Hand-over after visit: builder of small-parts assembly machines

They need a compact air-driven guided slide: one short, straight motion that carries a gripper or pusher to the work and back without letting it turn. Today they build each station from loose parts and lose time aligning them. They would take 1,500 a year.

**Performance**
- Stroke 25.4 mm. Fitters must be able to shorten it on the machine with hand tools.
- Cylinder force, quoted as pressure times area at 5.5 bar: 85 N out, 78 N in. Filtered supply, 10 bar at most.
- Lifts 4 kg at 200 mm/s through their own valve and flow controls, with soft stops at both ends.
- Carries 125 N across the travel at the tool face, anywhere in the stroke.
- Five million double strokes.
- Some stations will add end-position switches later, with nothing fixed to the tool.

**Room and surroundings**
- Retracted, without air fittings: 155 mm long, 85 wide and 30 thick at most.
- 600 g at most, as it often rides on another axis.
- 0 to 60 °C, with coarse dust.

**Cost**
- Build cost below $150.

**Fixed interfaces (mm)**
- Machine: two 1/4-28 screws from below or #10 screws from above, 31.75 apart; two 1/8 in dowels 34.9 apart, on a line 7.85 behind the screws.
- Covers: #6-32 screws in both narrow sides, two rows 15.9 apart, three to a row at a pitch of 30.
- Tools, from the centre of the tool face: #10-32 at four corners of 60.3 by 15.9, and two on the long centreline 31.75 apart; #6 clearance at 44.5 by 15.9; two 1/8 in dowels 34.9 apart, 7.9 toward the mounting face; two #6-32 holes 25.4 apart, 4.8 the other way.
- Air: two #10-32 fittings, reachable with the slide bolted down.

# The design

**What the brief demands**

1. **Force sets the bore.** At 0.55 N/mm², 85 N needs 155 mm² and 78 N needs 142 mm². A 9/16 in bore (14.29 mm) with a 4.76 mm rod gives 160 and 142.5 mm², so 88 N out and 78.4 N in. A 1/2 in bore gives only 70 N out.

2. **The lift leaves enough to accelerate.** With about 0.3 kg of moving parts, 4.3 kg weighs 42 N. The weaker direction has 78 − 42 = 36 N left, or 8.4 m/s². Before friction, it reaches 200 mm/s in about 2.4 mm.

3. **The side load is worst when extended.** The tool face then stands 41.1 mm ahead of the body and 57.4 mm ahead of the front bearings' centres. This case sizes the guide.

**Keeping the tool square in 30 mm of thickness**

4. **Two shafts, with the cylinder between them.** The shafts lie 50.8 mm apart and stop the tool turning. The cylinder hangs from the web of an H-shaped body. If its 82.2 mm length behind the shoulder started at the body's rear face, the slide would be 174 mm long, over the 155 limit. The cylinder stays still, so the hoses do too.

5. **Ball bearings instead of plain bushings.** Bearing centres are 43.8 mm apart. Each shaft takes 62.5 N, so its front bearing sees 62.5 × 101.2/43.8 = 144 N and its rear one 82 N. Over both shafts that is 452 N. Plain bushings at a friction of 0.15 would drag with 68 N and leave almost nothing of the 78 N pull. I buy four self-aligning 3/8 in ball bearings with wipers.

6. **Shafts of 9.5 mm.** Bending stress is 62.5 × 57.4/84.2 = 43 MPa. Deflection at the tool face is 62.5 × 57.4² × 101.2/(3 × 205,000 × 400) = 0.08 mm. A 1/4 in shaft would bend five times as much. A 1/2 in pair would add about 110 g and break the mass limit. Hardened, ground shafting is sold to the bearings' fit; its soft core takes a #10-32 thread.

7. **Bearing seats bored from both ends.** A through bore of 15.9 mm would cut into the mounting holes. Each seat therefore stops at a shoulder, and a 10.4 mm reamed way joins the two and lines up the rear seats.

**Stopping 4 kg without hitting the cylinder**

8. **Rubber stops outside the cylinder.** Four TPU bumpers stand 3.05 mm proud of the body. The tool plate meets the front pair; two clamp collars on the shafts meet the rear pair. Moving the collars forward shortens the stroke with one hex key. Stops inside the cylinder would give no such adjustment.

9. **The blow passes the bearings by.** Each bumper stands on a steel washer on a ledge of the body, 0.3 mm clear of the bearing. I estimate 310 N a bumper at 200 mm/s, still to be tested. On the 41 mm² ledge that is 7.6 MPa. At an unthrottled 1 m/s it is at least 2 × 1.08 J/1.7 mm = 1,270 N, or 31 MPa, still low for 6061-T6.

10. **Spare travel for the piston.** It has 2.5 mm at each end. I estimate that the bumpers give 0.4 mm at 200 mm/s and 1.7 mm at an unthrottled 1 m/s; the coupler adds 0.2 mm. The piston should touch neither end. Driven down unthrottled, (88 + 42)/4.3 = 30 m/s² could bring 1.2 m/s and take 2.3 mm, so the bumpers' give must be measured before release.

**Three parallel lines that must not fight**

11. **A floating coupler.** A rigid joint would put every error between shafts and cylinder into the rod's bushing. The rod screws into a flanged steel spool, trapped behind the plate with 0.6 mm of sideways float each way and 0.2 mm of end play. It pushes on the plate and pulls through a 0.8 mm acetal ring.

**A cylinder that fits the body**

12. **Made, with rolled ends.** A catalogue cylinder would leave its port wherever the nut's friction held it. Our head has two flats in a matching seat, so its port faces the top. The tube is rolled into grooves in head and cap. Tie rods would allow repair, but add parts and width; the cost aim decides for rolling.

13. **Switches can be added.** A magnet ring sits in the piston, and the tube is non-magnetic 304 with a 0.79 mm wall. At 10 bar its hoop stress is 1 × 7.14/0.79 = 9 MPa.

14. **Rod seal behind a pressed ring.** The nitrile seal goes in from the spigot end, unfolded, and a brass ring closes its gland.

15. **Ports.** The front one lies in a 19 mm relief that opens to the top. The rear one is on the axis, in the cap. With no brake, a lifted load would drop if air were lost. A pilot-operated check valve with a hand release and a 10-32 adapter therefore comes in the box. It goes straight onto the port that holds the load up: the rear one if the tool points up, the front one if it points down. The other port's line opens it. To carry 42 N, the trapped air needs 42/160 = 0.26 N/mm² behind the piston or 42/142.5 = 0.29 N/mm² on the rod's side. That is 2.6 or 2.9 bar, of the 5.5 supplied.

**Making 1,500 a year under the cost aim**

16. **One mould.** Only the bumper, at 6,000 a year, pays for one. A cast body would still need every seat and hole machined.

- Body, tool plate, coupler retainer: 6061-T6, milled from bar, hard anodised.
- Head, cap: 6061-T6, turned. Piston: 6061-T6, turned in one chucking.
- Spool: 42CrMo4, turned and blackened. Gland ring: C360 brass, turned.
- Rod: 303 stainless, centreless ground and threaded.
- Tube: drawn 304, cut and honed.
- Shafts: cut from shafting, then faced, chamfered and tapped.
- Cushion ring: laser cut from acetal sheet.
- Bought: bearings, rod bushing, seals, magnet, collars, washers, dowels, nuts, screws, and the check valve with its adapter.

**Assembly**

1. Spring the magnet and stretch both U-cups onto the piston.
2. Press the bushing into the head; fit rod seal, gland ring and O-ring.
3. Pass the rod through from the front, stud first, and screw on the piston with anaerobic compound.
4. Add tube and cap, roll both ends and test for leaks.
5. Push the bearings into the body, then washers and bumpers.
6. Fit the cylinder from behind and tighten its nose nut in the front pocket.
7. Run on the jam nut. Lay cushion ring and spool in the retainer, screw the spool home on the rod and lock it.
8. Dowel the plate, screw on the shafts and feed them through the bearings. Screw the retainer to the plate.
9. Retract, then clamp each collar 25.4 mm from its bumper.

For service, take off the collars and retainer screws and draw plate and shafts out forwards. Bumpers and bearings are then free. The cylinder is replaced whole.

**Check against the brief**

- Stroke 25.4 mm, adjustable: met.
- Force: met as quoted, 88 and 78.4 N. Seal friction comes off both, and the pull has only 0.4 N in hand.
- 4 kg at 200 mm/s: force suffices; speed and soft stops to be tested.
- 125 N across: shaft stress and bending are low; bearing life at 144 N over 254 km must be worked out from the maker's load rating, then tested.
- 10 bar: tube stress is low; rolled joints to be pressure tested.
- Five million double strokes: to be tested. That is 254 km of travel.
- Switches: magnet and tube are ready; a clamp to hold switches on the tube isn't in the model yet and must be chosen. Sensing through the tube to be tested.
- Size retracted: met, 138.2 × 73.0 × 25.4 mm.
- Mass: met without the check valve, under 550 g (about 265 g fixed and 275 g moving). With it, not shown: a valve and adapter of 50 g at most must be chosen to keep the whole under 600 g.
- 0 to 60 °C and dust: nitrile and TPU suit the range, and wipers and bumper lips face the dust on the shafts; to be tested. The piston rod has no wiper yet and needs one ahead of its bushing.
- Interfaces: met. The eight outer cover holes lie over bearing seats, with about 4.3 mm of full thread and 0.4 mm of wall at the thinnest point.
- Cost below $150: not costed, and the check valve adds to it; parts and labour must be priced before release. Bar stock, one mould, rolled ends and bought bearings serve it.

If air is lost, only the check valve keeps a lifted load up. By the sum under Ports the trapped air can carry it, but before release the valve must be tested to keep 4 kg up with the supply cut. Fitters must prop the load before they open the hand release. With the supply off, the trapped air can still drive the slide, so they must let it out this way before they move a collar or take off the tool or any part; the sheet in the box must say this too.

Weak spots still open: the press fit alone keeps the gland ring, so its grip at the loosest fit must be worked out. A load held by trapped air sinks in time, as air leaks past the piston's seals; we must ask the buyer whether that will do or a rod lock is needed. The gaps at plate and collars can pinch fingers and need the machine's guard, which the buyer has yet to confirm; the sheet in the box must say so. The check valve is an air fitting and the guard is part of the machine, so the model shows neither.

design.py (build123d, millimetres) builds the pieces and their assembly, and ends with product, the parts list, where each made piece names the folder of its shop programs. Its other words: bodies: what moves as one, the first standing still; joins: how the copies of a body hold; joints: a tree, each at 0 in the pose drawn; stops: copies that meet at the end of a range; order: each copy with the way it comes from, and how far; show: about six seconds of the product at work; stands: false if it is held, hung or bolted down; mounted: what a wall, door or bench holds; set: formed after fitting; carries: the load of its use; yearly: how many are made in a year; spec: the ratings, loads, sizes and flows of such a product; drives: what moves each axis; tools: tool points with their payload; tolerances: datums, sizes and fits that matter, by piece.

FILE: design.py
"""Pneumatic guided slide: 9/16 in bore, 1 in stroke, two shafts in four linear ball bearings."""
from collections import namedtuple

from build123d import *


INCH = 25.4
STROKE = 1 * INCH
EXTENDED = 10  # how far the plate stands out of its retracted place
EDGE = 0.4  # chamfer on corners
BREAK = 0.25  # chamfer that only breaks an edge
MOUTH = 0.3  # chamfer at the mouths of small holes
LEAD_IN = 0.5  # chamfer on the nose's hole, the air way, the cap and the piston rod's ends

# Unified threads (ASME B1.1) and socket head cap screws (ASME B18.3)
Thread = namedtuple("Thread", "name d pitch drill")
UNC_6 = Thread("6-32", 3.5, INCH / 32, 2.7)
UNF_10 = Thread("10-32", 4.8, INCH / 32, 4.05)
UNF_1_4 = Thread("1/4-28", 1 / 4 * INCH, INCH / 28, 5.5)
UNF_7_16 = Thread("7/16-20", 11.1, INCH / 20, 9.9)
CapScrew = namedtuple("CapScrew", "thread head_d head_h key clearance")
CAP_6 = CapScrew(UNC_6, 5.7, 3.5, 7 / 64 * INCH, 3.8)
CAP_10 = CapScrew(UNF_10, 7.9, 4.8, 5 / 32 * INCH, 5.1)
CBORE_6_D, CBORE_6_DEPTH = 1 / 4 * INCH, 3.8
CBORE_10_D, CBORE_10_DEPTH = 9.1, 5.2
TAP_ROOM = 2.4  # drilled depth beyond a blind thread
DOWEL_D, DOWEL_DEPTH, DOWEL_PITCH = 3.19, 1 / 4 * INCH, 34.9  # slip fit for 1/8 in dowels
DOWEL_DRILL, REAM_ROOM = 3.0, 0.8

# Body
BODY_L, BODY_W, BODY_T = 3 * INCH, 23 / 8 * INCH, 1 * INCH
AXIS_Z = BODY_W / 2
SHAFT_PITCH = 2 * INCH
FRONT_POCKET_W, REAR_POCKET_W, POCKET_R = 1 * INCH, 9 / 8 * INCH, 1 / 8 * INCH
WEB_FRONT, WEB_BACK = 1 * INCH, 1.5 * INCH
PORT_AT = 42.7  # the front port faces the top
RELIEF_D = 19  # clears a fitting in that port
MOUNT_AT, MOUNT_PITCH, MOUNT_THREAD_L = 1.25 * INCH, 1.25 * INCH, 1 / 2 * INCH
MOUNT_CBORE_D = 8.7  # for a No. 10 cap screw from the top
BODY_DOWEL_AT = 39.6
ROW_PITCH = 5 / 8 * INCH  # between the rows of holes in the body's sides and in the plate
SIDE_FIRST, SIDE_PITCH, SIDE_COUNT = 7.9, 30, 3
SIDE_THREAD_L, TAP_LEAD = 0.2 * INCH, 1.6  # the middle holes are tapped deeper by the tap's lead
SIDE_DRILL_L, CHIP_ROOM_D, CHIP_ROOM_L = 5.6, 2.2, 6.3  # over the bearing seats a bottoming tap ends at 0.20 in, above a narrower chip room
SHAFT_WAY_D = 10.4  # reamed through, to line the rear seats up with the front ones
CYLINDER_SEAT_AT, NOSE_HOLE_D = 32.8, 11.2
CYLINDER_SEAT_W, CYLINDER_SEAT_TOP, CYLINDER_SEAT_R = 16.1, 11, 5.2  # takes the head's flats, and only with the port to the top

# Linear ball bearing, inch series 3/8 x 5/8 x 7/8
BEARING_BORE, BEARING_D, BEARING_L = 3 / 8 * INCH, 5 / 8 * INCH, 7 / 8 * INCH
RING_GROOVE_PITCH, RING_GROOVE_W, RING_GROOVE_D = 13.3, 1, 15
BALL_D, BALL_ROWS, BALLS_IN_ROW = 1.6, 4, 8
WIPER_D, WIPER_W = 13.5, 1.6

# Bumper: it snaps into a counterbore and stands on a steel washer, which takes its blow into the body, past the bearing
BUMPER_D, BUMPER_H, BUMPER_R = 18.5, 0.12 * INCH, 0.8
BUMPER_SUNK, BUMPER_FOOT_D, BUMPER_BORE, BUMPER_TAPER, SCRAPER_W = 3.2, 17.8, 10.4, 0.2, 0.5
BUMPER_SEAT_D, SCRAPER_D = 18.3, 9.7  # tight on the bumper, and just clear of the shaft
BEAD_AT, BEAD_D, BEAD_W = 1.5, 19, 0.5
SNAP_GROOVE_AT, SNAP_GROOVE_D, SNAP_GROOVE_W = 1.4, 19.2, 1.5
WASHER_BORE, WASHER_D, WASHER_T = 10.5, 18, 1.6  # ISO 7092, size 10
BEARING_PLAY = 0.3  # between washer and bearing
LEDGE_DEPTH = BUMPER_SUNK + WASHER_T
SEAT_DEPTH = LEDGE_DEPTH + BEARING_PLAY + BEARING_L

# Tool plate
PLATE_L, PLATE_W, PLATE_T = 2.81 * INCH, 0.95 * INCH, 1 / 2 * INCH
CORNER_PITCH, PLAIN_PITCH, SMALL_PITCH = 19 / 8 * INCH, 7 / 4 * INCH, 1 * INCH
SMALL_OFFSET, SMALL_THREAD_L = 3 / 16 * INCH, 1 / 4 * INCH
RETAINER_SCREW_PITCH = 9 / 16 * INCH
PILOT_D, PILOT_DEPTH = 3 / 8 * INCH, 2.8  # locates a shaft
PLAIN_CBORE_D = 6  # sinks a No. 6 head below the face that meets the bumpers
PIN_D, PIN_L = 3.18, 7 / 16 * INCH  # two 1/8 in dowels locate the retainer
PIN_SEAT_D, PIN_WAY_D = 3.15, 3.3  # pressed home in the plate, free in the retainer

# Guide shafts (3/8 in class L shafting) and stop collars
OVERALL_L = 4.44 * INCH + STROKE  # tool face to the shafts' tails
SHAFT_D, SHAFT_L = 9.5, OVERALL_L - PLATE_T + PILOT_DEPTH
SHAFT_THREAD_L, SHAFT_TAIL_CHAMFER = 10, 0.8
SHAFT_SCREW_L, RETAINER_SCREW_L, COLLAR_SCREW_L = 1 / 2 * INCH, 9 / 16 * INCH, 5 / 16 * INCH
COLLAR_D, COLLAR_W = 7 / 8 * INCH, 3 / 8 * INCH  # flush with the body's sides: a side mount takes stand-off feet, or ends with the body
COLLAR_SLIT, COLLAR_SCREW_AT, COLLAR_SEAT_AT = 1, 7.9, 2.6

# Floating coupler
RETAINER_W, RETAINER_H, RETAINER_T = 22.2, 21.6, 1 / 4 * INCH
SPOOL_D, SPOOL_L, SPOOL_THREAD_L = 9.5, 17.3, 9.5
SPOOL_FLATS, SPOOL_FLATS_L = 7.9, 5  # for a 5/16 in spanner
FLANGE_D, FLANGE_T = 13.8, 3.2
FLOAT, END_PLAY = 0.6, 0.2
CUSHION_T, CUSHION_PLAY = 0.8, 0.5
RECESS_D, RECESS_DEPTH = FLANGE_D + 2 * FLOAT, FLANGE_T + CUSHION_T + END_PLAY
RETAINER_BORE = SPOOL_D + 2 * FLOAT
JAM_NUT_AF, JAM_NUT_T = 3 / 8 * INCH, 1 / 8 * INCH

# Cylinder shell
BORE, CYLINDER_D = 9 / 16 * INCH, 5 / 8 * INCH
NOSE_L, NOSE_THREAD_L, NOSE_CHAMFER = 11.5, 7, 0.8
NOSE_NUT_AF, NOSE_NUT_T = 5 / 8 * INCH, 5 / 32 * INCH
TUBE_FROM, TUBE_TO = 49.5, 105
TUBE_L, HEAD_L = TUBE_TO - TUBE_FROM, TUBE_FROM - CYLINDER_SEAT_AT
CAP_L = 7
CAP_BOSS_D, CAP_BOSS_L = 1 / 2 * INCH, 3  # round the rear port
SPIGOT_D, SPIGOT_L = 14.25, 6.2
RAMP_L, RAMP_H = 0.8, 0.3  # 20 degree lead-in wherever a seal passes
ROLL_DEPTH, ROLL_FLAT, ROLL_L = 0.5, 1.1, 2  # the groove that each tube end is rolled into
O_RING_BORE, O_RING_CORD = 11.5, 1.5
O_GROOVE_AT, O_GROOVE_W, O_GROOVE_D = 2.8, 2.1, 11.9
PORT_SEAT_W, PORT_SEAT_AT = 9.5, 9.5  # open gasket face of a 10-32 fitting, 7.1 above the rod
HEAD_BLANK_D, HEAD_CROWN_L = 22, 2  # the head's ends are turned to a cone before its flats are milled
PORT_THREAD_L, PORT_WAY_D = 5.5, 2.5
AIR_WAY_D, ROD_WAY_D = 9, 5.1  # the rod seal passes the air way untouched
BUSHING_SEAT_D, BUSHING_L, BUSHING_SUNK = 1 / 4 * INCH, 3 / 8 * INCH, 0.7
BUSHING_D, BUSHING_BORE = BUSHING_SEAT_D + 0.03, 4.83  # pressing closes the bore to 4.80, a running fit on the rod

# U-cups and their grooves
CUP_SECTION, CUP_GROOVE_W = 3 / 32 * INCH, 2.8  # on the piston
ROD_SEAL_SECTION, ROD_SEAL_GROOVE_W = 1 / 16 * INCH, 2.2  # in an open gland, which a pressed ring closes
ROD_SEAL_AT, GLAND_L = 0.5, 5.2  # behind the head's mounting shoulder
GLAND_RING_BORE, GLAND_RING_FLANGE_D, GLAND_RING_FLANGE_T, GLAND_RING_PRESS = 5.4, 8.8, 1, 0.04
GLAND_END, GLAND_RING_L = ROD_SEAL_AT + GLAND_L, GLAND_L - ROD_SEAL_GROOVE_W
SEAL_RAMP_L, SEAL_RAMP_H = 0.55, 0.2  # 20 degree lead-in of the gland and of the rod's shoulder

# Piston and rod
ROD_D, ROD_THREAD_L, ROD_ENGAGED = 4.76, 1 / 2 * INCH, 11
DOG_D, DOG_L = 3.6, 3  # the rod's point lands on the floor of the spool's hole, and so sets the piston's place
ROD_FLATS, ROD_FLATS_AT, ROD_FLATS_L = 3.9, 15, 3.2
ROD_SEAL_D = ROD_D + 2 * ROD_SEAL_SECTION
STUD_L, STUD_NECK_D, STUD_NECK_L, STUD_NECK_R = 6.5, 2.6, 1.5, 0.5
PISTON_D, PISTON_LAND = 14.15, 1.3
PISTON_GROOVE_D = BORE - 2 * CUP_SECTION
PISTON_PILOT_D, PISTON_PILOT_L, PISTON_THREAD_L, PISTON_DRILL_L = 4.8, 2, 7.7, 11
MAGNET_D, MAGNET_BORE, MAGNET_W, MAGNET_GROOVE_W = 13.9, 10.5, 2, 2.2
OVERTRAVEL = 2.5  # at each end: the bumpers give 0.4 at the rated speed and 1.7 unthrottled, and the coupler 0.2
PISTON_L = TUBE_L - 2 * SPIGOT_L - STROKE - 2 * OVERTRAVEL

# Places of the moving pieces, behind the body's front face
PLATE_Y = -BUMPER_H - EXTENDED
COLLAR_Y = BODY_L + BUMPER_H + STROKE - EXTENDED
ROD_Y = PLATE_Y + SPOOL_L - ROD_ENGAGED
PISTON_Y = TUBE_FROM + SPIGOT_L + OVERTRAVEL + STROKE - EXTENDED
ROD_L = PISTON_Y + PISTON_PILOT_L - ROD_Y  # from its tip to the shoulder of its stud

# Hole patterns
SIDES = (-1, 1)
SHAFT_LINES = [side * SHAFT_PITCH / 2 for side in SIDES]
MOUNT_HOLES = [(MOUNT_AT, side * MOUNT_PITCH / 2) for side in SIDES]
BODY_DOWELS = [(BODY_DOWEL_AT, side * DOWEL_PITCH / 2) for side in SIDES]
SIDE_HOLES = [(SIDE_FIRST + k * SIDE_PITCH, row * ROW_PITCH / 2) for row in SIDES for k in range(SIDE_COUNT)[::-row]]
MIDDLE_HOLES = [(x, z) for x, z in SIDE_HOLES if SEAT_DEPTH < x < BODY_L - SEAT_DEPTH]
END_HOLES = [place for place in SIDE_HOLES if place not in MIDDLE_HOLES]
SHAFT_HOLES = [(0, line) for line in SHAFT_LINES]
CORNER_HOLES = [(row * ROW_PITCH / 2, row * side * CORNER_PITCH / 2) for row in SIDES for side in SIDES]
TOOL_HOLES = CORNER_HOLES + [(0, -side * MOUNT_PITCH / 2) for side in SIDES]
PLAIN_HOLES = [(row * ROW_PITCH / 2, row * side * PLAIN_PITCH / 2) for row in SIDES for side in SIDES]
PLATE_DOWELS = [(-ROW_PITCH / 2, side * DOWEL_PITCH / 2) for side in SIDES]
SMALL_HOLES = [(SMALL_OFFSET, side * SMALL_PITCH / 2) for side in SIDES]
RETAINER_HOLES = [(side * ROW_PITCH / 2, side * RETAINER_SCREW_PITCH / 2) for side in SIDES]
RETAINER_PINS = [(-x, y) for x, y in RETAINER_HOLES]

UP = (Align.CENTER, Align.CENTER, Align.MIN)
DOWN = (Align.CENTER, Align.CENTER, Align.MAX)
CYLINDER_SEAT = Plane((CYLINDER_SEAT_AT, 0, 0), x_dir=(0, 0, 1), z_dir=(1, 0, 0))  # its floor, in the body


def half_section(*corners):
    """The sketch that a round piece is revolved from: corners as (diameter, z)."""
    with BuildSketch(Plane.XZ) as sketch:
        with BuildLine():
            Polyline([(d / 2, z) for d, z in corners], close=True)
        make_face()
    return sketch.sketch


def groove(inner_d, outer_d, start, width):
    """The half section of a square groove or ring."""
    return half_section((inner_d, start), (outer_d, start), (outer_d, start + width), (inner_d, start + width))


def hole(d, depth, mouth=MOUTH):
    """A hole with a chamfered mouth, down from each current location."""
    Cylinder(d / 2, depth, align=DOWN, mode=Mode.SUBTRACT)
    if mouth:
        Cone(d / 2, d / 2 + mouth, mouth, align=DOWN, mode=Mode.SUBTRACT)


def tapped_hole(thread, length, drilled=None):
    hole(thread.d, length)
    hole(thread.drill, drilled or length + TAP_ROOM, mouth=0)


def dowel_hole(d=DOWEL_D):
    hole(d, DOWEL_DEPTH)
    hole(DOWEL_DRILL, DOWEL_DEPTH + REAM_ROOM, mouth=0)


def flat_edges(part):
    """The edges of a prism's top and bottom faces."""
    faces = part.faces().sort_by(Axis.Z)
    return faces[0].outer_wire().edges() + faces[-1].outer_wire().edges()


def spigot(shoulder, way):
    """The half section of the plug that the tube is rolled onto, from a shoulder along +z or -z."""
    root_d = BORE - 2 * ROLL_DEPTH
    corners = [(0, 0), (root_d, 0), (root_d, ROLL_FLAT), (SPIGOT_D, ROLL_L),
               (SPIGOT_D, O_GROOVE_AT), (O_GROOVE_D, O_GROOVE_AT),
               (O_GROOVE_D, O_GROOVE_AT + O_GROOVE_W), (SPIGOT_D, O_GROOVE_AT + O_GROOVE_W),
               (SPIGOT_D, SPIGOT_L - RAMP_L), (SPIGOT_D - 2 * RAMP_H, SPIGOT_L), (0, SPIGOT_L)]
    return half_section(*[(d, shoulder + way * z) for d, z in corners])


def block_outline(width, length):
    with BuildSketch() as outline:
        Rectangle(width, length)
        chamfer(outline.vertices(), EDGE)
    return outline.sketch


def body_outline():
    """Two legs and the web between them, with the relief round the front port."""
    with BuildSketch() as outline:
        Rectangle(BODY_L, BODY_W, align=(Align.MIN, Align.CENTER))
        RectangleRounded(2 * WEB_FRONT, FRONT_POCKET_W, POCKET_R, mode=Mode.SUBTRACT)
        with Locations((BODY_L, 0)):
            RectangleRounded(2 * (BODY_L - WEB_BACK), REAR_POCKET_W, POCKET_R, mode=Mode.SUBTRACT)
        with Locations((PORT_AT, 0)):
            Circle(RELIEF_D / 2, mode=Mode.SUBTRACT)
        corners = outline.vertices().group_by(Axis.X)
        chamfer(corners[0] + corners[-1], EDGE)
    return outline.sketch


def cylinder_seat_outline():
    """Round toward the mounting face, with straight sides toward the top, +x."""
    with BuildSketch() as outline:
        Rectangle(CYLINDER_SEAT_TOP, CYLINDER_SEAT_W, align=(Align.MIN, Align.CENTER))
        fillet(outline.vertices().group_by(Axis.X)[-1], CYLINDER_SEAT_R)
        Circle(CYLINDER_SEAT_W / 2)
    return outline.sketch


def head_outline():
    """As round as the tube toward the mounting face, with two flats and the port's face toward the top, +x."""
    with BuildSketch() as outline:
        Rectangle(PORT_SEAT_AT, CYLINDER_D, align=(Align.MIN, Align.CENTER))
        chamfer(outline.vertices().group_by(Axis.X)[-1], (CYLINDER_D - PORT_SEAT_W) / 2)
        Circle(CYLINDER_D / 2)
    return outline.sketch


def make_body():
    """x runs back from the front face, y across the shafts, z from the mounting face to the top."""
    def sides(pattern):
        return [Plane((x, side * BODY_W / 2, z), z_dir=(0, side, 0)) for side in SIDES for x, z in pattern]

    with BuildPart() as body:
        extrude(body_outline(), amount=BODY_T / 2, both=True)
        chamfer(flat_edges(body), BREAK)

        # Bearing seats, the bumpers' counterbores and snap grooves, and the shafts' way between them
        for x, outward in ((0, -1), (BODY_L, 1)):
            for line in SHAFT_LINES:
                end = Plane((x, line, 0), z_dir=(outward, 0, 0))
                with Locations(end):
                    hole(BUMPER_SEAT_D, LEDGE_DEPTH)
                    hole(SHAFT_WAY_D, BODY_L / 2, mouth=0)
                with Locations(end.offset(-LEDGE_DEPTH)):
                    hole(BEARING_D, SEAT_DEPTH - LEDGE_DEPTH)
                with Locations(end.offset(-SNAP_GROOVE_AT)):
                    hole(SNAP_GROOVE_D, SNAP_GROOVE_W, mouth=0)

        # Seat of the cylinder, and the hole for its nose
        extrude(CYLINDER_SEAT * cylinder_seat_outline(), amount=PORT_AT - CYLINDER_SEAT_AT, mode=Mode.SUBTRACT)
        with Locations(CYLINDER_SEAT):
            hole(NOSE_HOLE_D, CYLINDER_SEAT_AT - WEB_FRONT, LEAD_IN)

        # Mounting face: two 1/4-28 holes and two dowel holes; No. 10 counterbores from the top
        with Locations(*[Plane((x, y, -BODY_T / 2), z_dir=(0, 0, -1)) for x, y in MOUNT_HOLES]):
            tapped_hole(UNF_1_4, MOUNT_THREAD_L, BODY_T)
        with Locations(*[Plane((x, y, -BODY_T / 2), z_dir=(0, 0, -1)) for x, y in BODY_DOWELS]):
            dowel_hole()
        with Locations(*[(x, y, BODY_T / 2) for x, y in MOUNT_HOLES]):
            hole(MOUNT_CBORE_D, CBORE_10_DEPTH)

        # Six 6-32 holes in each narrow side
        with Locations(*sides(MIDDLE_HOLES)):
            tapped_hole(UNC_6, SIDE_THREAD_L + TAP_LEAD)
        with Locations(*sides(END_HOLES)):
            tapped_hole(UNC_6, SIDE_THREAD_L, SIDE_DRILL_L)
            hole(CHIP_ROOM_D, CHIP_ROOM_L, mouth=0)
    return body.part


def make_tool_plate():
    """Its back lies on z = 0, and the tool face looks along +z."""
    def front(pattern):
        return [(x, y, PLATE_T) for x, y in pattern]

    def back(pattern):
        return [Plane((x, y, 0), z_dir=(0, 0, -1)) for x, y in pattern]

    with BuildPart() as plate:
        extrude(block_outline(PLATE_W, PLATE_L), amount=PLATE_T)
        chamfer(flat_edges(plate), BREAK)

        # Shaft screws and the shafts' pilots
        with Locations(*front(SHAFT_HOLES)):
            hole(CBORE_10_D, CBORE_10_DEPTH)
            hole(CAP_10.clearance, PLATE_T, mouth=0)
        with Locations(*back(SHAFT_HOLES)):
            hole(PILOT_D, PILOT_DEPTH, EDGE)

        # The retainer's screws and dowels
        with Locations(*front(RETAINER_HOLES)):
            hole(CBORE_6_D, CBORE_6_DEPTH)
        with Locations(*back(RETAINER_HOLES)):
            hole(CAP_6.clearance, PLATE_T)
        with Locations(*back(RETAINER_PINS)):
            dowel_hole(PIN_SEAT_D)

        # Tool pattern: 10-32 and plain holes, counterbored behind for No. 6 screws; 6-32 and dowel holes
        with Locations(*front(TOOL_HOLES)):
            hole(UNF_10.d, PLATE_T)
        with Locations(*back(TOOL_HOLES)):
            hole(CBORE_6_D, CBORE_6_DEPTH, mouth=0)
        with Locations(*front(SMALL_HOLES)):
            tapped_hole(UNC_6, SMALL_THREAD_L)
        with Locations(*front(PLAIN_HOLES)):
            hole(CAP_6.clearance, PLATE_T)
        with Locations(*back(PLAIN_HOLES)):
            hole(PLAIN_CBORE_D, CBORE_6_DEPTH, mouth=0)
        with Locations(*front(PLATE_DOWELS)):
            dowel_hole()
    return plate.part


def make_guide_shaft():
    """The tapped end is at z = 0, and the tail points to -z."""
    with BuildPart() as shaft:
        Cylinder(SHAFT_D / 2, SHAFT_L, align=DOWN)
        ends = shaft.edges().filter_by(GeomType.CIRCLE).sort_by(Axis.Z)
        chamfer(ends[0], SHAFT_TAIL_CHAMFER)
        chamfer(shaft.edges().filter_by(GeomType.CIRCLE).sort_by(Axis.Z)[-1], EDGE)
        tapped_hole(UNF_10, SHAFT_THREAD_L)
    return shaft.part


def make_bumper():
    """The body's face is z = 0; the bead is its widest line, and the bore narrows to a lip that scrapes coarse dirt off the shaft."""
    with BuildPart() as bumper:
        revolve(half_section(
            (BUMPER_BORE, -BUMPER_SUNK), (BUMPER_FOOT_D, -BUMPER_SUNK), (BEAD_D, -BEAD_AT - BEAD_W), (BEAD_D, -BEAD_AT),
            (BUMPER_D, -BEAD_AT), (BUMPER_D - BUMPER_TAPER, BUMPER_H), (BUMPER_BORE, BUMPER_H),
            (SCRAPER_D, BUMPER_H - SCRAPER_W), (SCRAPER_D, BUMPER_H - 2 * SCRAPER_W),
            (BUMPER_BORE - BUMPER_TAPER, BUMPER_H - 4 * SCRAPER_W)), Axis.Z)
        fillet(bumper.faces().sort_by(Axis.Z)[-1].outer_wire().edges(), BUMPER_R)
    return bumper.part


def make_coupler_retainer():
    """The face that lies on the tool plate is z = 0; the recess traps the spool's flange."""
    with BuildPart() as retainer:
        extrude(block_outline(RETAINER_W, RETAINER_H), amount=-RETAINER_T)
        chamfer(flat_edges(retainer), BREAK)
        hole(RECESS_D, RECESS_DEPTH, EDGE)
        with Locations(Plane((0, 0, -RETAINER_T), z_dir=(0, 0, -1))):
            hole(RETAINER_BORE, RETAINER_T)
        with Locations(*RETAINER_HOLES):
            hole(UNC_6.d, RETAINER_T)
        with Locations(*RETAINER_PINS):
            hole(PIN_WAY_D, RETAINER_T)
    return retainer.part


def make_coupler_spool():
    """The flange's face is z = 0, and the rod screws into the other end."""
    with BuildPart() as spool:
        revolve(half_section(
            (0, 0), (FLANGE_D - 2 * BREAK, 0), (FLANGE_D, BREAK), (FLANGE_D, FLANGE_T - BREAK),
            (FLANGE_D - 2 * BREAK, FLANGE_T), (SPOOL_D, FLANGE_T),
            (SPOOL_D, SPOOL_L - EDGE), (SPOOL_D - 2 * EDGE, SPOOL_L), (0, SPOOL_L)), Axis.Z)
        with Locations((0, 0, SPOOL_L)):
            tapped_hole(UNF_10, SPOOL_THREAD_L, ROD_ENGAGED)
            with GridLocations(0, SPOOL_FLATS + SPOOL_D, 1, 2):
                Box(SPOOL_D, SPOOL_D, SPOOL_FLATS_L, align=DOWN, mode=Mode.SUBTRACT)
    return spool.part


def make_cushion_ring():
    with BuildPart() as ring:
        with BuildSketch():
            Circle((RECESS_D - CUSHION_PLAY) / 2)
            Circle(RETAINER_BORE / 2, mode=Mode.SUBTRACT)
        extrude(amount=CUSHION_T)
    return ring.part


def make_cylinder_head():
    """The mounting shoulder is z = 0; the 7/16-20 nose points to -z and the port to +x."""
    with BuildPart() as head:
        revolve(half_section(
            (0, -NOSE_L), (UNF_7_16.d - 2 * NOSE_CHAMFER, -NOSE_L), (UNF_7_16.d, NOSE_CHAMFER - NOSE_L),
            (UNF_7_16.d, 0), (CYLINDER_D - 2 * EDGE, 0), (HEAD_BLANK_D, HEAD_CROWN_L),
            (HEAD_BLANK_D, HEAD_L - HEAD_CROWN_L), (CYLINDER_D - 2 * EDGE, HEAD_L), (0, HEAD_L)), Axis.Z)
        extrude(head_outline(), amount=NOSE_L + HEAD_L, both=True, mode=Mode.INTERSECT)
        revolve(spigot(HEAD_L, 1), Axis.Z)

        # Bushing seat from the nose; air way and the rod seal's gland from the spigot
        with Locations(Plane((0, 0, -NOSE_L), z_dir=(0, 0, -1))):
            hole(BUSHING_SEAT_D, BUSHING_SUNK + BUSHING_L)
            hole(ROD_WAY_D, NOSE_L + HEAD_L, mouth=0)
        with Locations((0, 0, HEAD_L + SPIGOT_L)):
            hole(AIR_WAY_D, HEAD_L + SPIGOT_L - GLAND_END, LEAD_IN)
        revolve(half_section(
            (0, ROD_SEAL_AT), (ROD_SEAL_D, ROD_SEAL_AT), (ROD_SEAL_D, GLAND_END - SEAL_RAMP_L),
            (ROD_SEAL_D + 2 * SEAL_RAMP_H, GLAND_END), (0, GLAND_END)), Axis.Z, mode=Mode.SUBTRACT)

        # Front port, 10-32
        with Locations(Plane((PORT_SEAT_AT, 0, PORT_AT - CYLINDER_SEAT_AT), z_dir=(1, 0, 0))):
            hole(UNF_10.d, PORT_SEAT_AT)
    return head.part


def make_gland_ring():
    """The flange stops on z = 0, and the pressed end points to -z, toward the rod seal."""
    press_d = ROD_SEAL_D + GLAND_RING_PRESS
    with BuildPart() as ring:
        revolve(half_section(
            (GLAND_RING_BORE, -GLAND_RING_L), (press_d - 2 * SEAL_RAMP_H, -GLAND_RING_L), (press_d, SEAL_RAMP_L - GLAND_RING_L),
            (press_d, 0), (GLAND_RING_FLANGE_D, 0), (GLAND_RING_FLANGE_D, GLAND_RING_FLANGE_T), (GLAND_RING_BORE, GLAND_RING_FLANGE_T)), Axis.Z)
    return ring.part


def make_cylinder_cap():
    """The tube's shoulder is z = 0; the rear port, 10-32, opens to +z."""
    end = CAP_L + CAP_BOSS_L
    with BuildPart() as cap:
        revolve(half_section(
            (0, 0), (CYLINDER_D, 0), (CYLINDER_D, CAP_L - LEAD_IN), (CYLINDER_D - 2 * LEAD_IN, CAP_L),
            (CAP_BOSS_D, CAP_L), (CAP_BOSS_D, end - EDGE), (CAP_BOSS_D - 2 * EDGE, end), (0, end)), Axis.Z)
        revolve(spigot(0, -1), Axis.Z)
        with Locations((0, 0, end)):
            tapped_hole(UNF_10, PORT_THREAD_L)
            hole(PORT_WAY_D, end + SPIGOT_L, mouth=0)
    return cap.part


def make_cylinder_tube(rolled=True):
    """From z = 0 to its length; both ends are rolled into the grooves of head and cap after fitting."""
    sunk = 2 * ROLL_DEPTH if rolled else 0
    with BuildPart() as tube:
        revolve(half_section(
            (BORE, TUBE_L / 2), (BORE, ROLL_L), (BORE - sunk, ROLL_FLAT), (BORE - sunk, RAMP_L), (BORE - sunk + 2 * RAMP_H, 0),
            (CYLINDER_D - sunk, 0), (CYLINDER_D - sunk, ROLL_FLAT), (CYLINDER_D, ROLL_L), (CYLINDER_D, TUBE_L / 2)), Axis.Z)
        mirror(about=Plane.XY.offset(TUBE_L / 2))
    return tube.part


def make_rod_bushing():
    """Bought: sintered, sized and filled with oil."""
    with BuildPart() as bushing:
        revolve(half_section(
            (BUSHING_BORE + 2 * BREAK, 0), (BUSHING_D, 0), (BUSHING_D, BUSHING_L - RAMP_L), (BUSHING_D - 2 * BREAK, BUSHING_L),
            (BUSHING_BORE + 2 * BREAK, BUSHING_L), (BUSHING_BORE, BUSHING_L - BREAK), (BUSHING_BORE, BREAK)), Axis.Z)
    return bushing.part


def make_piston_rod():
    """The point of the 10-32 end is at z = 0, and the 6-32 stud for the piston at the other."""
    end = ROD_L + STUD_L
    with BuildPart() as rod:
        revolve(half_section(
            (0, 0), (DOG_D - 2 * BREAK, 0), (DOG_D, BREAK), (DOG_D, DOG_L - LEAD_IN), (ROD_D, DOG_L),
            (ROD_D, ROD_L - SEAL_RAMP_L), (ROD_D - 2 * SEAL_RAMP_H, ROD_L),
            (UNC_6.d, ROD_L), (UNC_6.d, end - LEAD_IN), (UNC_6.d - 2 * LEAD_IN, end), (0, end)), Axis.Z)
        with BuildSketch(Plane.XZ):
            with Locations((STUD_NECK_D / 2, ROD_L)):
                RectangleRounded(ROD_D, STUD_NECK_L, STUD_NECK_R, align=Align.MIN)
        revolve(axis=Axis.Z, mode=Mode.SUBTRACT)
        with Locations((0, 0, ROD_FLATS_AT)):
            with GridLocations(0, ROD_FLATS + ROD_D, 1, 2):
                Box(ROD_D, ROD_D, ROD_FLATS_L, align=UP, mode=Mode.SUBTRACT)
    return rod.part


def make_piston():
    """The rod's side is z = 0; the magnet lies between two U-cup grooves."""
    with BuildPart() as piston:
        Cylinder(PISTON_D / 2, PISTON_L, align=UP)
        chamfer(piston.edges().filter_by(GeomType.CIRCLE), EDGE)
        for start in (PISTON_LAND, PISTON_L - PISTON_LAND - CUP_GROOVE_W):
            revolve(groove(PISTON_GROOVE_D, BORE, start, CUP_GROOVE_W), Axis.Z, mode=Mode.SUBTRACT)
        revolve(groove(MAGNET_BORE, BORE, (PISTON_L - MAGNET_GROOVE_W) / 2, MAGNET_GROOVE_W), Axis.Z, mode=Mode.SUBTRACT)
        with Locations(Plane((0, 0, 0), z_dir=(0, 0, -1))):
            hole(PISTON_PILOT_D, PISTON_PILOT_L)
            tapped_hole(UNC_6, PISTON_PILOT_L + PISTON_THREAD_L, PISTON_DRILL_L)
    return piston.part


def make_linear_bearing():
    """Bought: retainer with two ring grooves, its loaded ball rows, and a recess for a wiper at each end."""
    row_l = BALLS_IN_ROW * (BALL_D + MOUTH)
    with BuildPart() as bearing:
        revolve(groove(BEARING_BORE, BEARING_D, 0, BEARING_L), Axis.Z)
        chamfer(flat_edges(bearing), EDGE)
        for side in SIDES:
            start = (BEARING_L + side * RING_GROOVE_PITCH - RING_GROOVE_W) / 2
            revolve(groove(RING_GROOVE_D, 2 * BEARING_D, start, RING_GROOVE_W), Axis.Z, mode=Mode.SUBTRACT)
        for start in (0, BEARING_L - WIPER_W):
            revolve(groove(0, WIPER_D, start, WIPER_W), Axis.Z, mode=Mode.SUBTRACT)
        with Locations((0, 0, BEARING_L / 2)):
            with PolarLocations(BEARING_BORE / 2, BALL_ROWS):
                Box(1.8 * BALL_D, BALL_D + MOUTH, row_l, mode=Mode.SUBTRACT)
        with Locations(*[(0, 0, (BEARING_L - row_l) / 2 + (k + 0.5) * row_l / BALLS_IN_ROW) for k in range(BALLS_IN_ROW)]):
            with PolarLocations((BEARING_BORE + BALL_D) / 2, BALL_ROWS):
                Sphere(BALL_D / 2)
    return bearing.part


def make_bearing_wiper():
    """Bought with the bearing: its lip points to +z."""
    heel_d = (WIPER_D + BEARING_BORE) / 2
    with BuildPart() as wiper:
        revolve(half_section(
            (heel_d, 0), (WIPER_D, 0), (WIPER_D, WIPER_W), (SHAFT_D, WIPER_W), (SHAFT_D, WIPER_W - EDGE)), Axis.Z)
    return wiper.part


def make_u_cup(inner_d, section):
    """Bought: the heel lies on z = 0, and the lips, drawn free, open to +z."""
    outer_d, middle = inner_d + 2 * section, inner_d + section
    height, flare, lip = section, section / 10, section / 4
    with BuildPart() as cup:
        revolve(half_section(
            (inner_d, 0), (outer_d, 0), (outer_d, height / 2), (outer_d + 2 * flare, height),
            (outer_d + 2 * (flare - lip), height), (middle + lip, height / 2), (middle - lip, height / 2),
            (inner_d - 2 * (flare - lip), height), (inner_d - 2 * flare, height), (inner_d, height / 2)), Axis.Z)
    return cup.part


def make_o_ring():
    with BuildPart() as ring:
        Torus((O_RING_BORE + O_RING_CORD) / 2, O_RING_CORD / 2)
    return ring.part


def make_magnet_ring():
    """Bought: a split ring that is sprung into its groove."""
    with BuildPart() as ring:
        revolve(groove(MAGNET_BORE, MAGNET_D, 0, MAGNET_W), Axis.Z)
    return ring.part


def make_bumper_washer():
    """Bought: stands on z = 0."""
    with BuildPart() as washer:
        revolve(groove(WASHER_BORE, WASHER_D, 0, WASHER_T), Axis.Z)
    return washer.part


def make_dowel_pin():
    """Bought: from z = 0 to its length."""
    with BuildPart() as pin:
        Cylinder(PIN_D / 2, PIN_L, align=UP)
        chamfer(pin.edges().filter_by(GeomType.CIRCLE), EDGE)
    return pin.part


def make_stop_collar():
    """Bought: the slit opens to +y, and the screw crosses it from +x."""
    with BuildPart() as collar:
        revolve(groove(SHAFT_D, COLLAR_D, 0, COLLAR_W), Axis.Z)
        chamfer(collar.edges().filter_by(GeomType.CIRCLE), EDGE)
        Box(COLLAR_SLIT, COLLAR_D, COLLAR_W, align=(Align.CENTER, Align.MIN, Align.MIN), mode=Mode.SUBTRACT)
        with Locations(Plane((COLLAR_SEAT_AT, COLLAR_SCREW_AT, COLLAR_W / 2), z_dir=(1, 0, 0))):
            Cylinder(CBORE_6_D / 2, COLLAR_D, align=UP, mode=Mode.SUBTRACT)
            hole(CAP_6.clearance, COLLAR_SEAT_AT, mouth=0)
            hole(UNC_6.d, COLLAR_D, mouth=0)
    return collar.part


def make_cap_screw(size, length):
    """Bought: the head bears on z = 0, and the shank points to -z."""
    with BuildPart() as screw:
        Cylinder(size.head_d / 2, size.head_h, align=UP)
        fillet(screw.edges().sort_by(Axis.Z)[-1], size.head_h / 8)
        Cylinder(size.thread.d / 2, length, align=DOWN)
        chamfer(screw.edges().sort_by(Axis.Z)[0], size.thread.pitch / 2)
        with BuildSketch(Plane.XY.offset(size.head_h)):
            RegularPolygon(size.key / 2, 6, major_radius=False, rotation=30)
        extrude(amount=-0.6 * size.head_h, mode=Mode.SUBTRACT)
        with Locations((0, 0, size.head_h)):
            Cone(0.4 * size.key, 0.6 * size.key, 0.2 * size.key, align=DOWN, mode=Mode.SUBTRACT)  # the socket's countersink
    return screw.part


def make_nut(thread, across_flats, height):
    """Bought: stands on z = 0, with two corners on the x axis."""
    crown_d, corner_d, drop = 0.95 * across_flats, 1.2 * across_flats, 0.07 * across_flats
    with BuildPart() as nut:
        with BuildSketch():
            RegularPolygon(across_flats / 2, 6, major_radius=False)
        extrude(amount=height)
        revolve(half_section(
            (thread.d + 2 * MOUTH, 0), (crown_d, 0), (corner_d, drop), (corner_d, height - drop), (crown_d, height),
            (thread.d + 2 * MOUTH, height), (thread.d, height - MOUTH), (thread.d, MOUTH)), Axis.Z, mode=Mode.INTERSECT)
    return nut.part


def forward(y, z=0, x=0, turn=0):
    """A place with the piece's +z toward the tool face; z is measured from the cylinder's axis."""
    return Location((x, y, AXIS_Z + z), (90, 0, turn))


def rearward(y, z=0, x=0, turn=0):
    """A place with the piece's +z toward the shafts' tails."""
    return Location((x, y, AXIS_Z + z), (-90, 0, turn))


def threaded(thread, male, start, end):
    """A thread along a piece's z axis."""
    return {"male": male, "d": thread.d, "pitch": thread.pitch, "from": [0, 0, start], "to": [0, 0, end]}

if __name__ == "__main__":
    bearing, wiper, bumper = make_linear_bearing(), make_bearing_wiper(), make_bumper()
    shaft, collar, washer, pin = make_guide_shaft(), make_stop_collar(), make_bumper_washer(), make_dowel_pin()
    o_ring, piston_cup = make_o_ring(), make_u_cup(PISTON_GROOVE_D, CUP_SECTION)
    shaft_screw = make_cap_screw(CAP_10, SHAFT_SCREW_L)
    retainer_screw = make_cap_screw(CAP_6, RETAINER_SCREW_L)
    collar_screw = make_cap_screw(CAP_6, COLLAR_SCREW_L)

    leg_ends = [forward(0, z) for z in SHAFT_LINES] + [rearward(BODY_L, z) for z in SHAFT_LINES]
    bearing_places = [end * Pos(0, 0, -SEAT_DEPTH) for end in leg_ends]
    wiper_places = [Pos(0, 0, BEARING_L - WIPER_W), Location((0, 0, WIPER_W), (180, 0, 0))]
    collar_places = [forward(COLLAR_Y + COLLAR_W, SHAFT_LINES[0]), rearward(COLLAR_Y, SHAFT_LINES[1], turn=-90)]
    collar_screw_place = Location((COLLAR_SEAT_AT, COLLAR_SCREW_AT, COLLAR_W / 2), (0, 90, 0))
    o_ring_at = O_GROOVE_AT + O_GROOVE_W / 2
    cup_heel = PISTON_LAND + CUP_GROOVE_W

    assembly = Compound(children=[
        Plane((0, 0, AXIS_Z), x_dir=(0, 1, 0), z_dir=(1, 0, 0)).location * make_body(),  # Body-1
        *[place * bearing for place in bearing_places],  # Linear bearing
        *[place * end * wiper for place in bearing_places for end in wiper_places],  # Bearing wiper
        *[place * Pos(0, 0, -LEDGE_DEPTH) * washer for place in leg_ends],  # Bumper washer
        *[place * bumper for place in leg_ends],  # Bumper
        rearward(CYLINDER_SEAT_AT) * make_cylinder_head(),  # Cylinder head-1
        rearward(CYLINDER_SEAT_AT - NOSE_L + BUSHING_SUNK) * make_rod_bushing(),  # Rod bushing-1
        rearward(CYLINDER_SEAT_AT + ROD_SEAL_AT) * make_u_cup(ROD_D, ROD_SEAL_SECTION),  # Rod seal-1
        rearward(CYLINDER_SEAT_AT + GLAND_END) * make_gland_ring(),  # Gland ring-1
        *[rearward(y) * o_ring for y in (TUBE_FROM + o_ring_at, TUBE_TO - o_ring_at)],  # Tube O-ring
        rearward(TUBE_FROM) * make_cylinder_tube(),  # Cylinder tube-1
        rearward(TUBE_TO) * make_cylinder_cap(),  # Cylinder cap-1
        forward(WEB_FRONT, turn=30) * make_nut(UNF_7_16, NOSE_NUT_AF, NOSE_NUT_T),  # Nose nut-1
        rearward(PISTON_Y) * make_piston(),  # Piston-1
        forward(PISTON_Y + cup_heel) * piston_cup,  # Piston seal-1
        rearward(PISTON_Y + PISTON_L - cup_heel) * piston_cup,  # Piston seal-2
        rearward(PISTON_Y + (PISTON_L - MAGNET_W) / 2) * make_magnet_ring(),  # Magnet ring-1
        rearward(ROD_Y) * make_piston_rod(),  # Piston rod-1
        rearward(PLATE_Y + SPOOL_L) * make_nut(UNF_10, JAM_NUT_AF, JAM_NUT_T),  # Jam nut-1
        rearward(PLATE_Y) * make_coupler_spool(),  # Coupler spool-1
        rearward(PLATE_Y + RECESS_DEPTH - CUSHION_T) * make_cushion_ring(),  # Cushion ring-1
        forward(PLATE_Y) * make_coupler_retainer(),  # Coupler retainer-1
        forward(PLATE_Y) * make_tool_plate(),  # Tool plate-1
        *[rearward(PLATE_Y - DOWEL_DEPTH, z, x) * pin for x, z in RETAINER_PINS],  # Dowel pin
        *[forward(PLATE_Y - PILOT_DEPTH, z) * shaft for z in SHAFT_LINES],  # Guide shaft
        *[forward(PLATE_Y - PLATE_T + CBORE_10_DEPTH, z) * shaft_screw for z in SHAFT_LINES],  # Shaft screw
        *[forward(PLATE_Y - PLATE_T + CBORE_6_DEPTH, z, x) * retainer_screw for x, z in RETAINER_HOLES],  # Retainer screw
        *[place * collar for place in collar_places],  # Stop collar
        *[place * collar_screw_place * collar_screw for place in collar_places],  # Collar screw
    ])

FRONT, REAR = [0, -1, 0], [0, 1, 0]
BEARING_UNIT = "self-aligning linear ball bearing 3/8 x 5/8 x 7/8 in with wipers"
TOOL_POINT = [0, PLATE_Y - PLATE_T, AXIS_Z]

product = {
    "name": "Pneumatic guided slide, 9/16 in bore, 1 in stroke",
    "yearly": 1500,
    "pieces": {
        "Body": {"folder": "body", "material": "aluminium 6061-T6", "finish": "#94927c anodised aluminium"},
        "Tool plate": {"folder": "tool_plate", "material": "aluminium 6061-T6", "finish": "#c2c0a0 anodised aluminium"},
        "Coupler retainer": {"folder": "coupler_retainer", "material": "aluminium 6061-T6", "finish": "#b8b294 anodised aluminium"},
        "Guide shaft": {"folder": "guide_shaft", "material": "hardened shaft steel", "finish": "steel"},
        "Bumper": {"folder": "bumper", "material": "TPU", "finish": "black rubber"},
        "Coupler spool": {"folder": "coupler_spool", "material": "alloy steel 42CrMo4", "finish": "blackened steel",
                          "threads": [threaded(UNF_10, False, SPOOL_L, SPOOL_L - SPOOL_THREAD_L)]},
        "Cushion ring": {"folder": "cushion_ring", "material": "acetal (POM)", "finish": "white plastic"},
        "Cylinder head": {"folder": "cylinder_head", "material": "aluminium 6061-T6", "finish": "aluminium",
                          "threads": [threaded(UNF_7_16, True, -NOSE_L, NOSE_THREAD_L - NOSE_L)]},
        "Cylinder cap": {"folder": "cylinder_cap", "material": "aluminium 6061-T6", "finish": "aluminium"},
        "Cylinder tube": {"folder": "cylinder_tube", "material": "stainless steel 304", "finish": "stainless steel", "set": True},
        "Gland ring": {"folder": "gland_ring", "material": "brass C360", "finish": "brass"},
        "Piston rod": {"folder": "piston_rod", "material": "stainless steel 303", "finish": "stainless steel",
                       "threads": [threaded(UNF_10, True, DOG_L, DOG_L + ROD_THREAD_L), threaded(UNC_6, True, ROD_L + STUD_L, ROD_L + STUD_NECK_L)]},
        "Piston": {"folder": "piston", "material": "aluminium 6061-T6", "finish": "aluminium",
                   "threads": [threaded(UNC_6, False, PISTON_PILOT_L, PISTON_PILOT_L + PISTON_THREAD_L)]},
        "Linear bearing": {"bought": BEARING_UNIT, "material": "steel", "finish": "blackened steel", "grams": 8},
        "Bearing wiper": {"bought": BEARING_UNIT, "material": "rubber NBR", "finish": "black rubber", "grams": 0.1},
        "Rod bushing": {"bought": "oil-filled sintered bronze sleeve bearing 3/16 x 1/4 x 3/8 in, SAE 841", "material": "sintered bronze",
                        "finish": "#54432e bronze", "grams": 0.8},
        "Bumper washer": {"bought": "small plain washer ISO 7092, 10.5 x 18 x 1.6", "material": "steel", "finish": "zinc steel", "grams": 2.1},
        "Dowel pin": {"bought": "hardened dowel pin 1/8 x 7/16 in", "material": "steel", "finish": "steel", "grams": 0.7},
        "Piston seal": {"bought": "NBR U-cup lip seal 3/8 x 9/16 x 3/32 in", "material": "rubber NBR", "finish": "black rubber", "grams": 0.2},
        "Rod seal": {"bought": "NBR U-cup lip seal 3/16 x 5/16 x 1/16 in", "material": "rubber NBR", "finish": "black rubber", "grams": 0.1},
        "Tube O-ring": {"bought": f"ORING {O_RING_BORE}x{O_RING_CORD}", "material": "rubber NBR"},
        "Magnet ring": {"bought": "split nitrile-bonded ferrite piston magnet 13.9 x 10.5 x 2", "material": "rubber NBR",
                        "finish": "#4a3f3a rubber", "grams": 0.5},
        "Stop collar": {"bought": "one-piece clamp shaft collar 3/8 x 7/8 x 3/8 in", "material": "steel", "finish": "blackened steel", "grams": 21,
                        "threads": [{"male": False, "d": UNC_6.d, "pitch": UNC_6.pitch,
                                     "from": [-COLLAR_SLIT / 2, COLLAR_SCREW_AT, COLLAR_W / 2], "to": [-COLLAR_SCREW_AT, COLLAR_SCREW_AT, COLLAR_W / 2]}]},
        "Shaft screw": {"bought": "socket head cap screw #10-32 x 1/2 in", "material": "steel", "finish": "#5e5d58 steel", "grams": 3.2,
                        "threads": [threaded(UNF_10, True, 0, -SHAFT_SCREW_L)]},
        "Retainer screw": {"bought": "socket head cap screw #6-32 x 9/16 in", "material": "steel", "finish": "blackened steel", "grams": 1.5,
                           "threads": [threaded(UNC_6, True, 0, -RETAINER_SCREW_L)]},
        "Collar screw": {"bought": "socket head cap screw #6-32 x 5/16 in", "material": "steel", "finish": "blackened steel", "grams": 1.1,
                         "threads": [threaded(UNC_6, True, 0, -COLLAR_SCREW_L)]},
        "Nose nut": {"bought": "hex panel nut 7/16-20, 5/8 x 5/32 in", "material": "steel", "finish": "zinc steel", "grams": 3.7,
                     "threads": [threaded(UNF_7_16, False, 0, NOSE_NUT_T)]},
        "Jam nut": {"bought": "hex nut #10-32", "material": "steel", "finish": "zinc steel", "grams": 1.5,
                    "threads": [threaded(UNF_10, False, 0, JAM_NUT_T)]},
    },
    "bodies": {
        "frame": ["Body-1"],
        "carriage": ["Tool plate-1", "Guide shaft-1", "Guide shaft-2", "Shaft screw-1", "Shaft screw-2",
                     "Stop collar-1", "Stop collar-2", "Collar screw-1", "Collar screw-2",
                     "Coupler retainer-1", "Retainer screw-1", "Retainer screw-2", "Dowel pin-1", "Dowel pin-2", "Cushion ring-1",
                     "Coupler spool-1", "Jam nut-1", "Piston rod-1", "Piston-1", "Piston seal-1", "Piston seal-2", "Magnet ring-1"],
    },
    "joins": [
        *[[f"Linear bearing-{n}", "Body-1", "press"] for n in (1, 2, 3, 4)],  # a push fit in H7, kept by shoulder and washer
        *[[f"Bumper-{n}", "Body-1", "snap"] for n in (1, 2, 3, 4)],
        *[[f"Stop collar-{n}", f"Guide shaft-{n}", "clamp"] for n in (1, 2)],
        *[[f"Dowel pin-{n}", "Tool plate-1", "press"] for n in (1, 2)],
        ["Rod bushing-1", "Cylinder head-1", "press"],
        ["Gland ring-1", "Cylinder head-1", "press"],
        ["Cylinder tube-1", "Cylinder head-1", "crimp"],  # rolled into the groove
        ["Cylinder tube-1", "Cylinder cap-1", "crimp"],  # rolled into the groove
        ["Piston rod-1", "Piston-1", "glue"],  # anaerobic compound
    ],
    "tolerances": {
        # The press fit alone keeps the gland ring, and the rod seal with it
        "Cylinder head": {"datums": [[CYLINDER_D / 2 - 2 * EDGE, 0, 0], [SPIGOT_D / 2, 0, HEAD_L + (ROLL_L + O_GROOVE_AT) / 2], [PORT_SEAT_AT, 0, 2 * HEAD_CROWN_L]],
                          "features": [{"at": [ROD_SEAL_D / 2, 0, GLAND_END - GLAND_RING_L / 2], "size": "H7", "ra": 0.8}]},
        "Gland ring": {"features": [{"at": [(ROD_SEAL_D + GLAND_RING_PRESS) / 2, 0, -GLAND_RING_L / 2], "size": "h7", "ra": 0.8}]},
        # Class L, as the shafting is sold and the bearings need it
        "Guide shaft": {"datums": [[(SHAFT_D + UNF_10.d) / 4, 0, 0], [SHAFT_D / 2, 0, -SHAFT_L / 2]],
                        "features": [{"at": [SHAFT_D / 2, 0, -SHAFT_L / 2], "size": [0, 0.012], "ra": 0.4}]},
    },
    "joints": [{"name": "slide", "type": "slide", "on": "frame", "moves": "carriage", "at": [0, 0, AXIS_Z], "axis": FRONT,
                "range": [-EXTENDED, STROKE - EXTENDED]}],  # the full stroke; moving the collars forward shortens it
    "stops": [*[{"joint": "slide", "at": -EXTENDED, "between": ["Tool plate-1", f"Bumper-{n}"]} for n in (1, 2)],
              *[{"joint": "slide", "at": STROKE - EXTENDED, "between": [f"Stop collar-{n}", f"Bumper-{n + 2}"]} for n in (1, 2)]],
    # Supply: air at 5.5 bar from the machine's 5/2 valve. The cap's port extends (85 N), the head's port retracts (78 N).
    # There is no electric part; the piston's magnet works optional switches through the tube.
    "drives": [{"joint": "slide", "by": ["Cylinder tube-1", "Piston-1"], "rated": 78, "peak": 85, "speed": 200,
                "brake": False}],  # rated is the steady pull and peak the steady push, both at 5.5 bar
    "tools": [{"on": "Tool plate-1", "at": TOOL_POINT, "payload_kg": 4}],  # when it lifts, with about twice the weight in thrust
    "order": [
        {"group": "piston", "steps": [
            {"put": ["Piston-1"]},
            {"put": ["Magnet ring-1"], "from": REAR, "travel": 15},  # opened at its split and sprung in
            {"put": ["Piston seal-1"], "from": FRONT, "travel": 10},  # both cups are stretched over a cone
            {"put": ["Piston seal-2"], "from": REAR, "travel": 10}]},
        {"group": "cap", "steps": [
            {"put": ["Cylinder cap-1"]},
            {"put": ["Tube O-ring-2"], "from": FRONT, "travel": 10}]},
        {"group": "cylinder", "steps": [
            {"put": ["Cylinder head-1"]},
            {"put": ["Rod bushing-1"], "from": FRONT, "travel": 15},
            {"put": ["Rod seal-1"], "from": REAR, "travel": 30},  # heel first, on a mandrel
            {"put": ["Gland ring-1"], "from": REAR, "travel": 30},
            {"put": ["Tube O-ring-1"], "from": REAR, "travel": 10},
            {"put": ["Piston rod-1"], "from": FRONT, "travel": 70},  # greased, stud first: no thread or flat meets the seal's lip
            {"put": ["@piston"], "from": REAR, "travel": 15},  # screwed home to 0.6 N m, with the rod held by its flats
            {"put": ["Cylinder tube-1"], "from": REAR, "travel": 45},
            {"put": ["@cap"], "from": REAR, "travel": 15}]},
        {"group": "coupler", "steps": [
            {"put": ["Coupler retainer-1"]},
            {"put": ["Cushion ring-1"], "from": FRONT, "travel": 10},
            {"put": ["Coupler spool-1"], "from": FRONT, "travel": 25}]},
        {"group": "plate and shafts", "steps": [
            {"put": ["Tool plate-1"]},
            {"put": ["Dowel pin-1", "Dowel pin-2"], "from": REAR, "travel": 10},
            {"put": ["Guide shaft-1", "Guide shaft-2"], "from": REAR, "travel": 10},
            {"put": ["Shaft screw-1", "Shaft screw-2"], "from": FRONT, "travel": 25}]},  # threadlocker; 4 N m once the shafts are in
        {"put": ["Body-1"]},
        *[{"put": [f"Linear bearing-{n}", f"Bearing wiper-{2 * n - 1}", f"Bearing wiper-{2 * n}"], "from": way, "travel": 35}
          for n, way in enumerate((FRONT, FRONT, REAR, REAR), 1)],
        {"put": ["Bumper washer-1", "Bumper washer-2"], "from": FRONT, "travel": 10},
        {"put": ["Bumper-1", "Bumper-2"], "from": FRONT, "travel": 10},
        {"put": ["Bumper washer-3", "Bumper washer-4"], "from": REAR, "travel": 10},
        {"put": ["Bumper-3", "Bumper-4"], "from": REAR, "travel": 10},
        {"put": ["@cylinder"], "from": REAR, "travel": 90},
        {"put": ["Nose nut-1"], "from": FRONT, "travel": 35},  # threadlocker, 5 N m by a deep socket; the seat holds the head's flats
        {"put": ["Jam nut-1"], "from": FRONT, "travel": 20},
        {"put": ["@coupler"], "from": FRONT, "travel": 20},  # rod drawn out and held by its flats; spool screwed home, then locked
        {"put": ["@plate and shafts"], "from": FRONT, "travel": 135},  # the retainer is then pushed onto its dowels
        {"put": ["Retainer screw-1", "Retainer screw-2"], "from": FRONT, "travel": 25},  # threadlocker, 1.2 N m
        {"put": ["Stop collar-1", "Stop collar-2"], "from": REAR, "travel": 25},
        {"put": ["Collar screw-1"], "from": [1, 0, 0], "travel": 20},  # both to 3 N m, retracted, on a 25.4 gauge block from each bumper
        {"put": ["Collar screw-2"], "from": [0, 0, 1], "travel": 20},
    ],
    "show": [
        *[{"move": {"slide": end}, "seconds": seconds} for end in (-EXTENDED, STROKE - EXTENDED) * 2 for seconds in (0.6, 0.75)],
        {"move": {"slide": 0}, "seconds": 0.6},
    ],
    "carries": [{"on": ["Tool plate-1"], "newtons": 125}],  # across the travel, on the guide
    "stands": False,  # in use it is bolted and dowelled to a machine, whose guard covers the gaps at plate and collars
    "mounted": ["Body-1"],
    "spec": {
        "size": [BODY_T, OVERALL_L, BODY_W],
        "grams": 520,
        "work": [{"drive": "slide", "by": "fluid", "out": "slide", "travel": STROKE, "newtons": 78, "rated": 85}],
        "mates": [["Body-1", "1/4-28"], ["Tool plate-1", "10-32"], ["Cylinder head-1", "10-32"], ["Cylinder cap-1", "10-32"]],
        "flows": [{"of": "air", "bar": 5.5, "in": [0, TUBE_TO + CAP_L, AXIS_Z], "out": [0, TUBE_TO - SPIGOT_L - 2, AXIS_Z], "bore": 2},
                  {"of": "air", "bar": 5.5, "in": [PORT_SEAT_AT - 1, PORT_AT, AXIS_Z], "out": [ROD_D, TUBE_FROM + SPIGOT_L + 2, AXIS_Z], "bore": 1}],
        "loads": [{"in": "Cylinder tube-1", "bar": 10}, {"joint": "slide", "newtons": 160}],  # the most pressure, and its thrust
    },
}
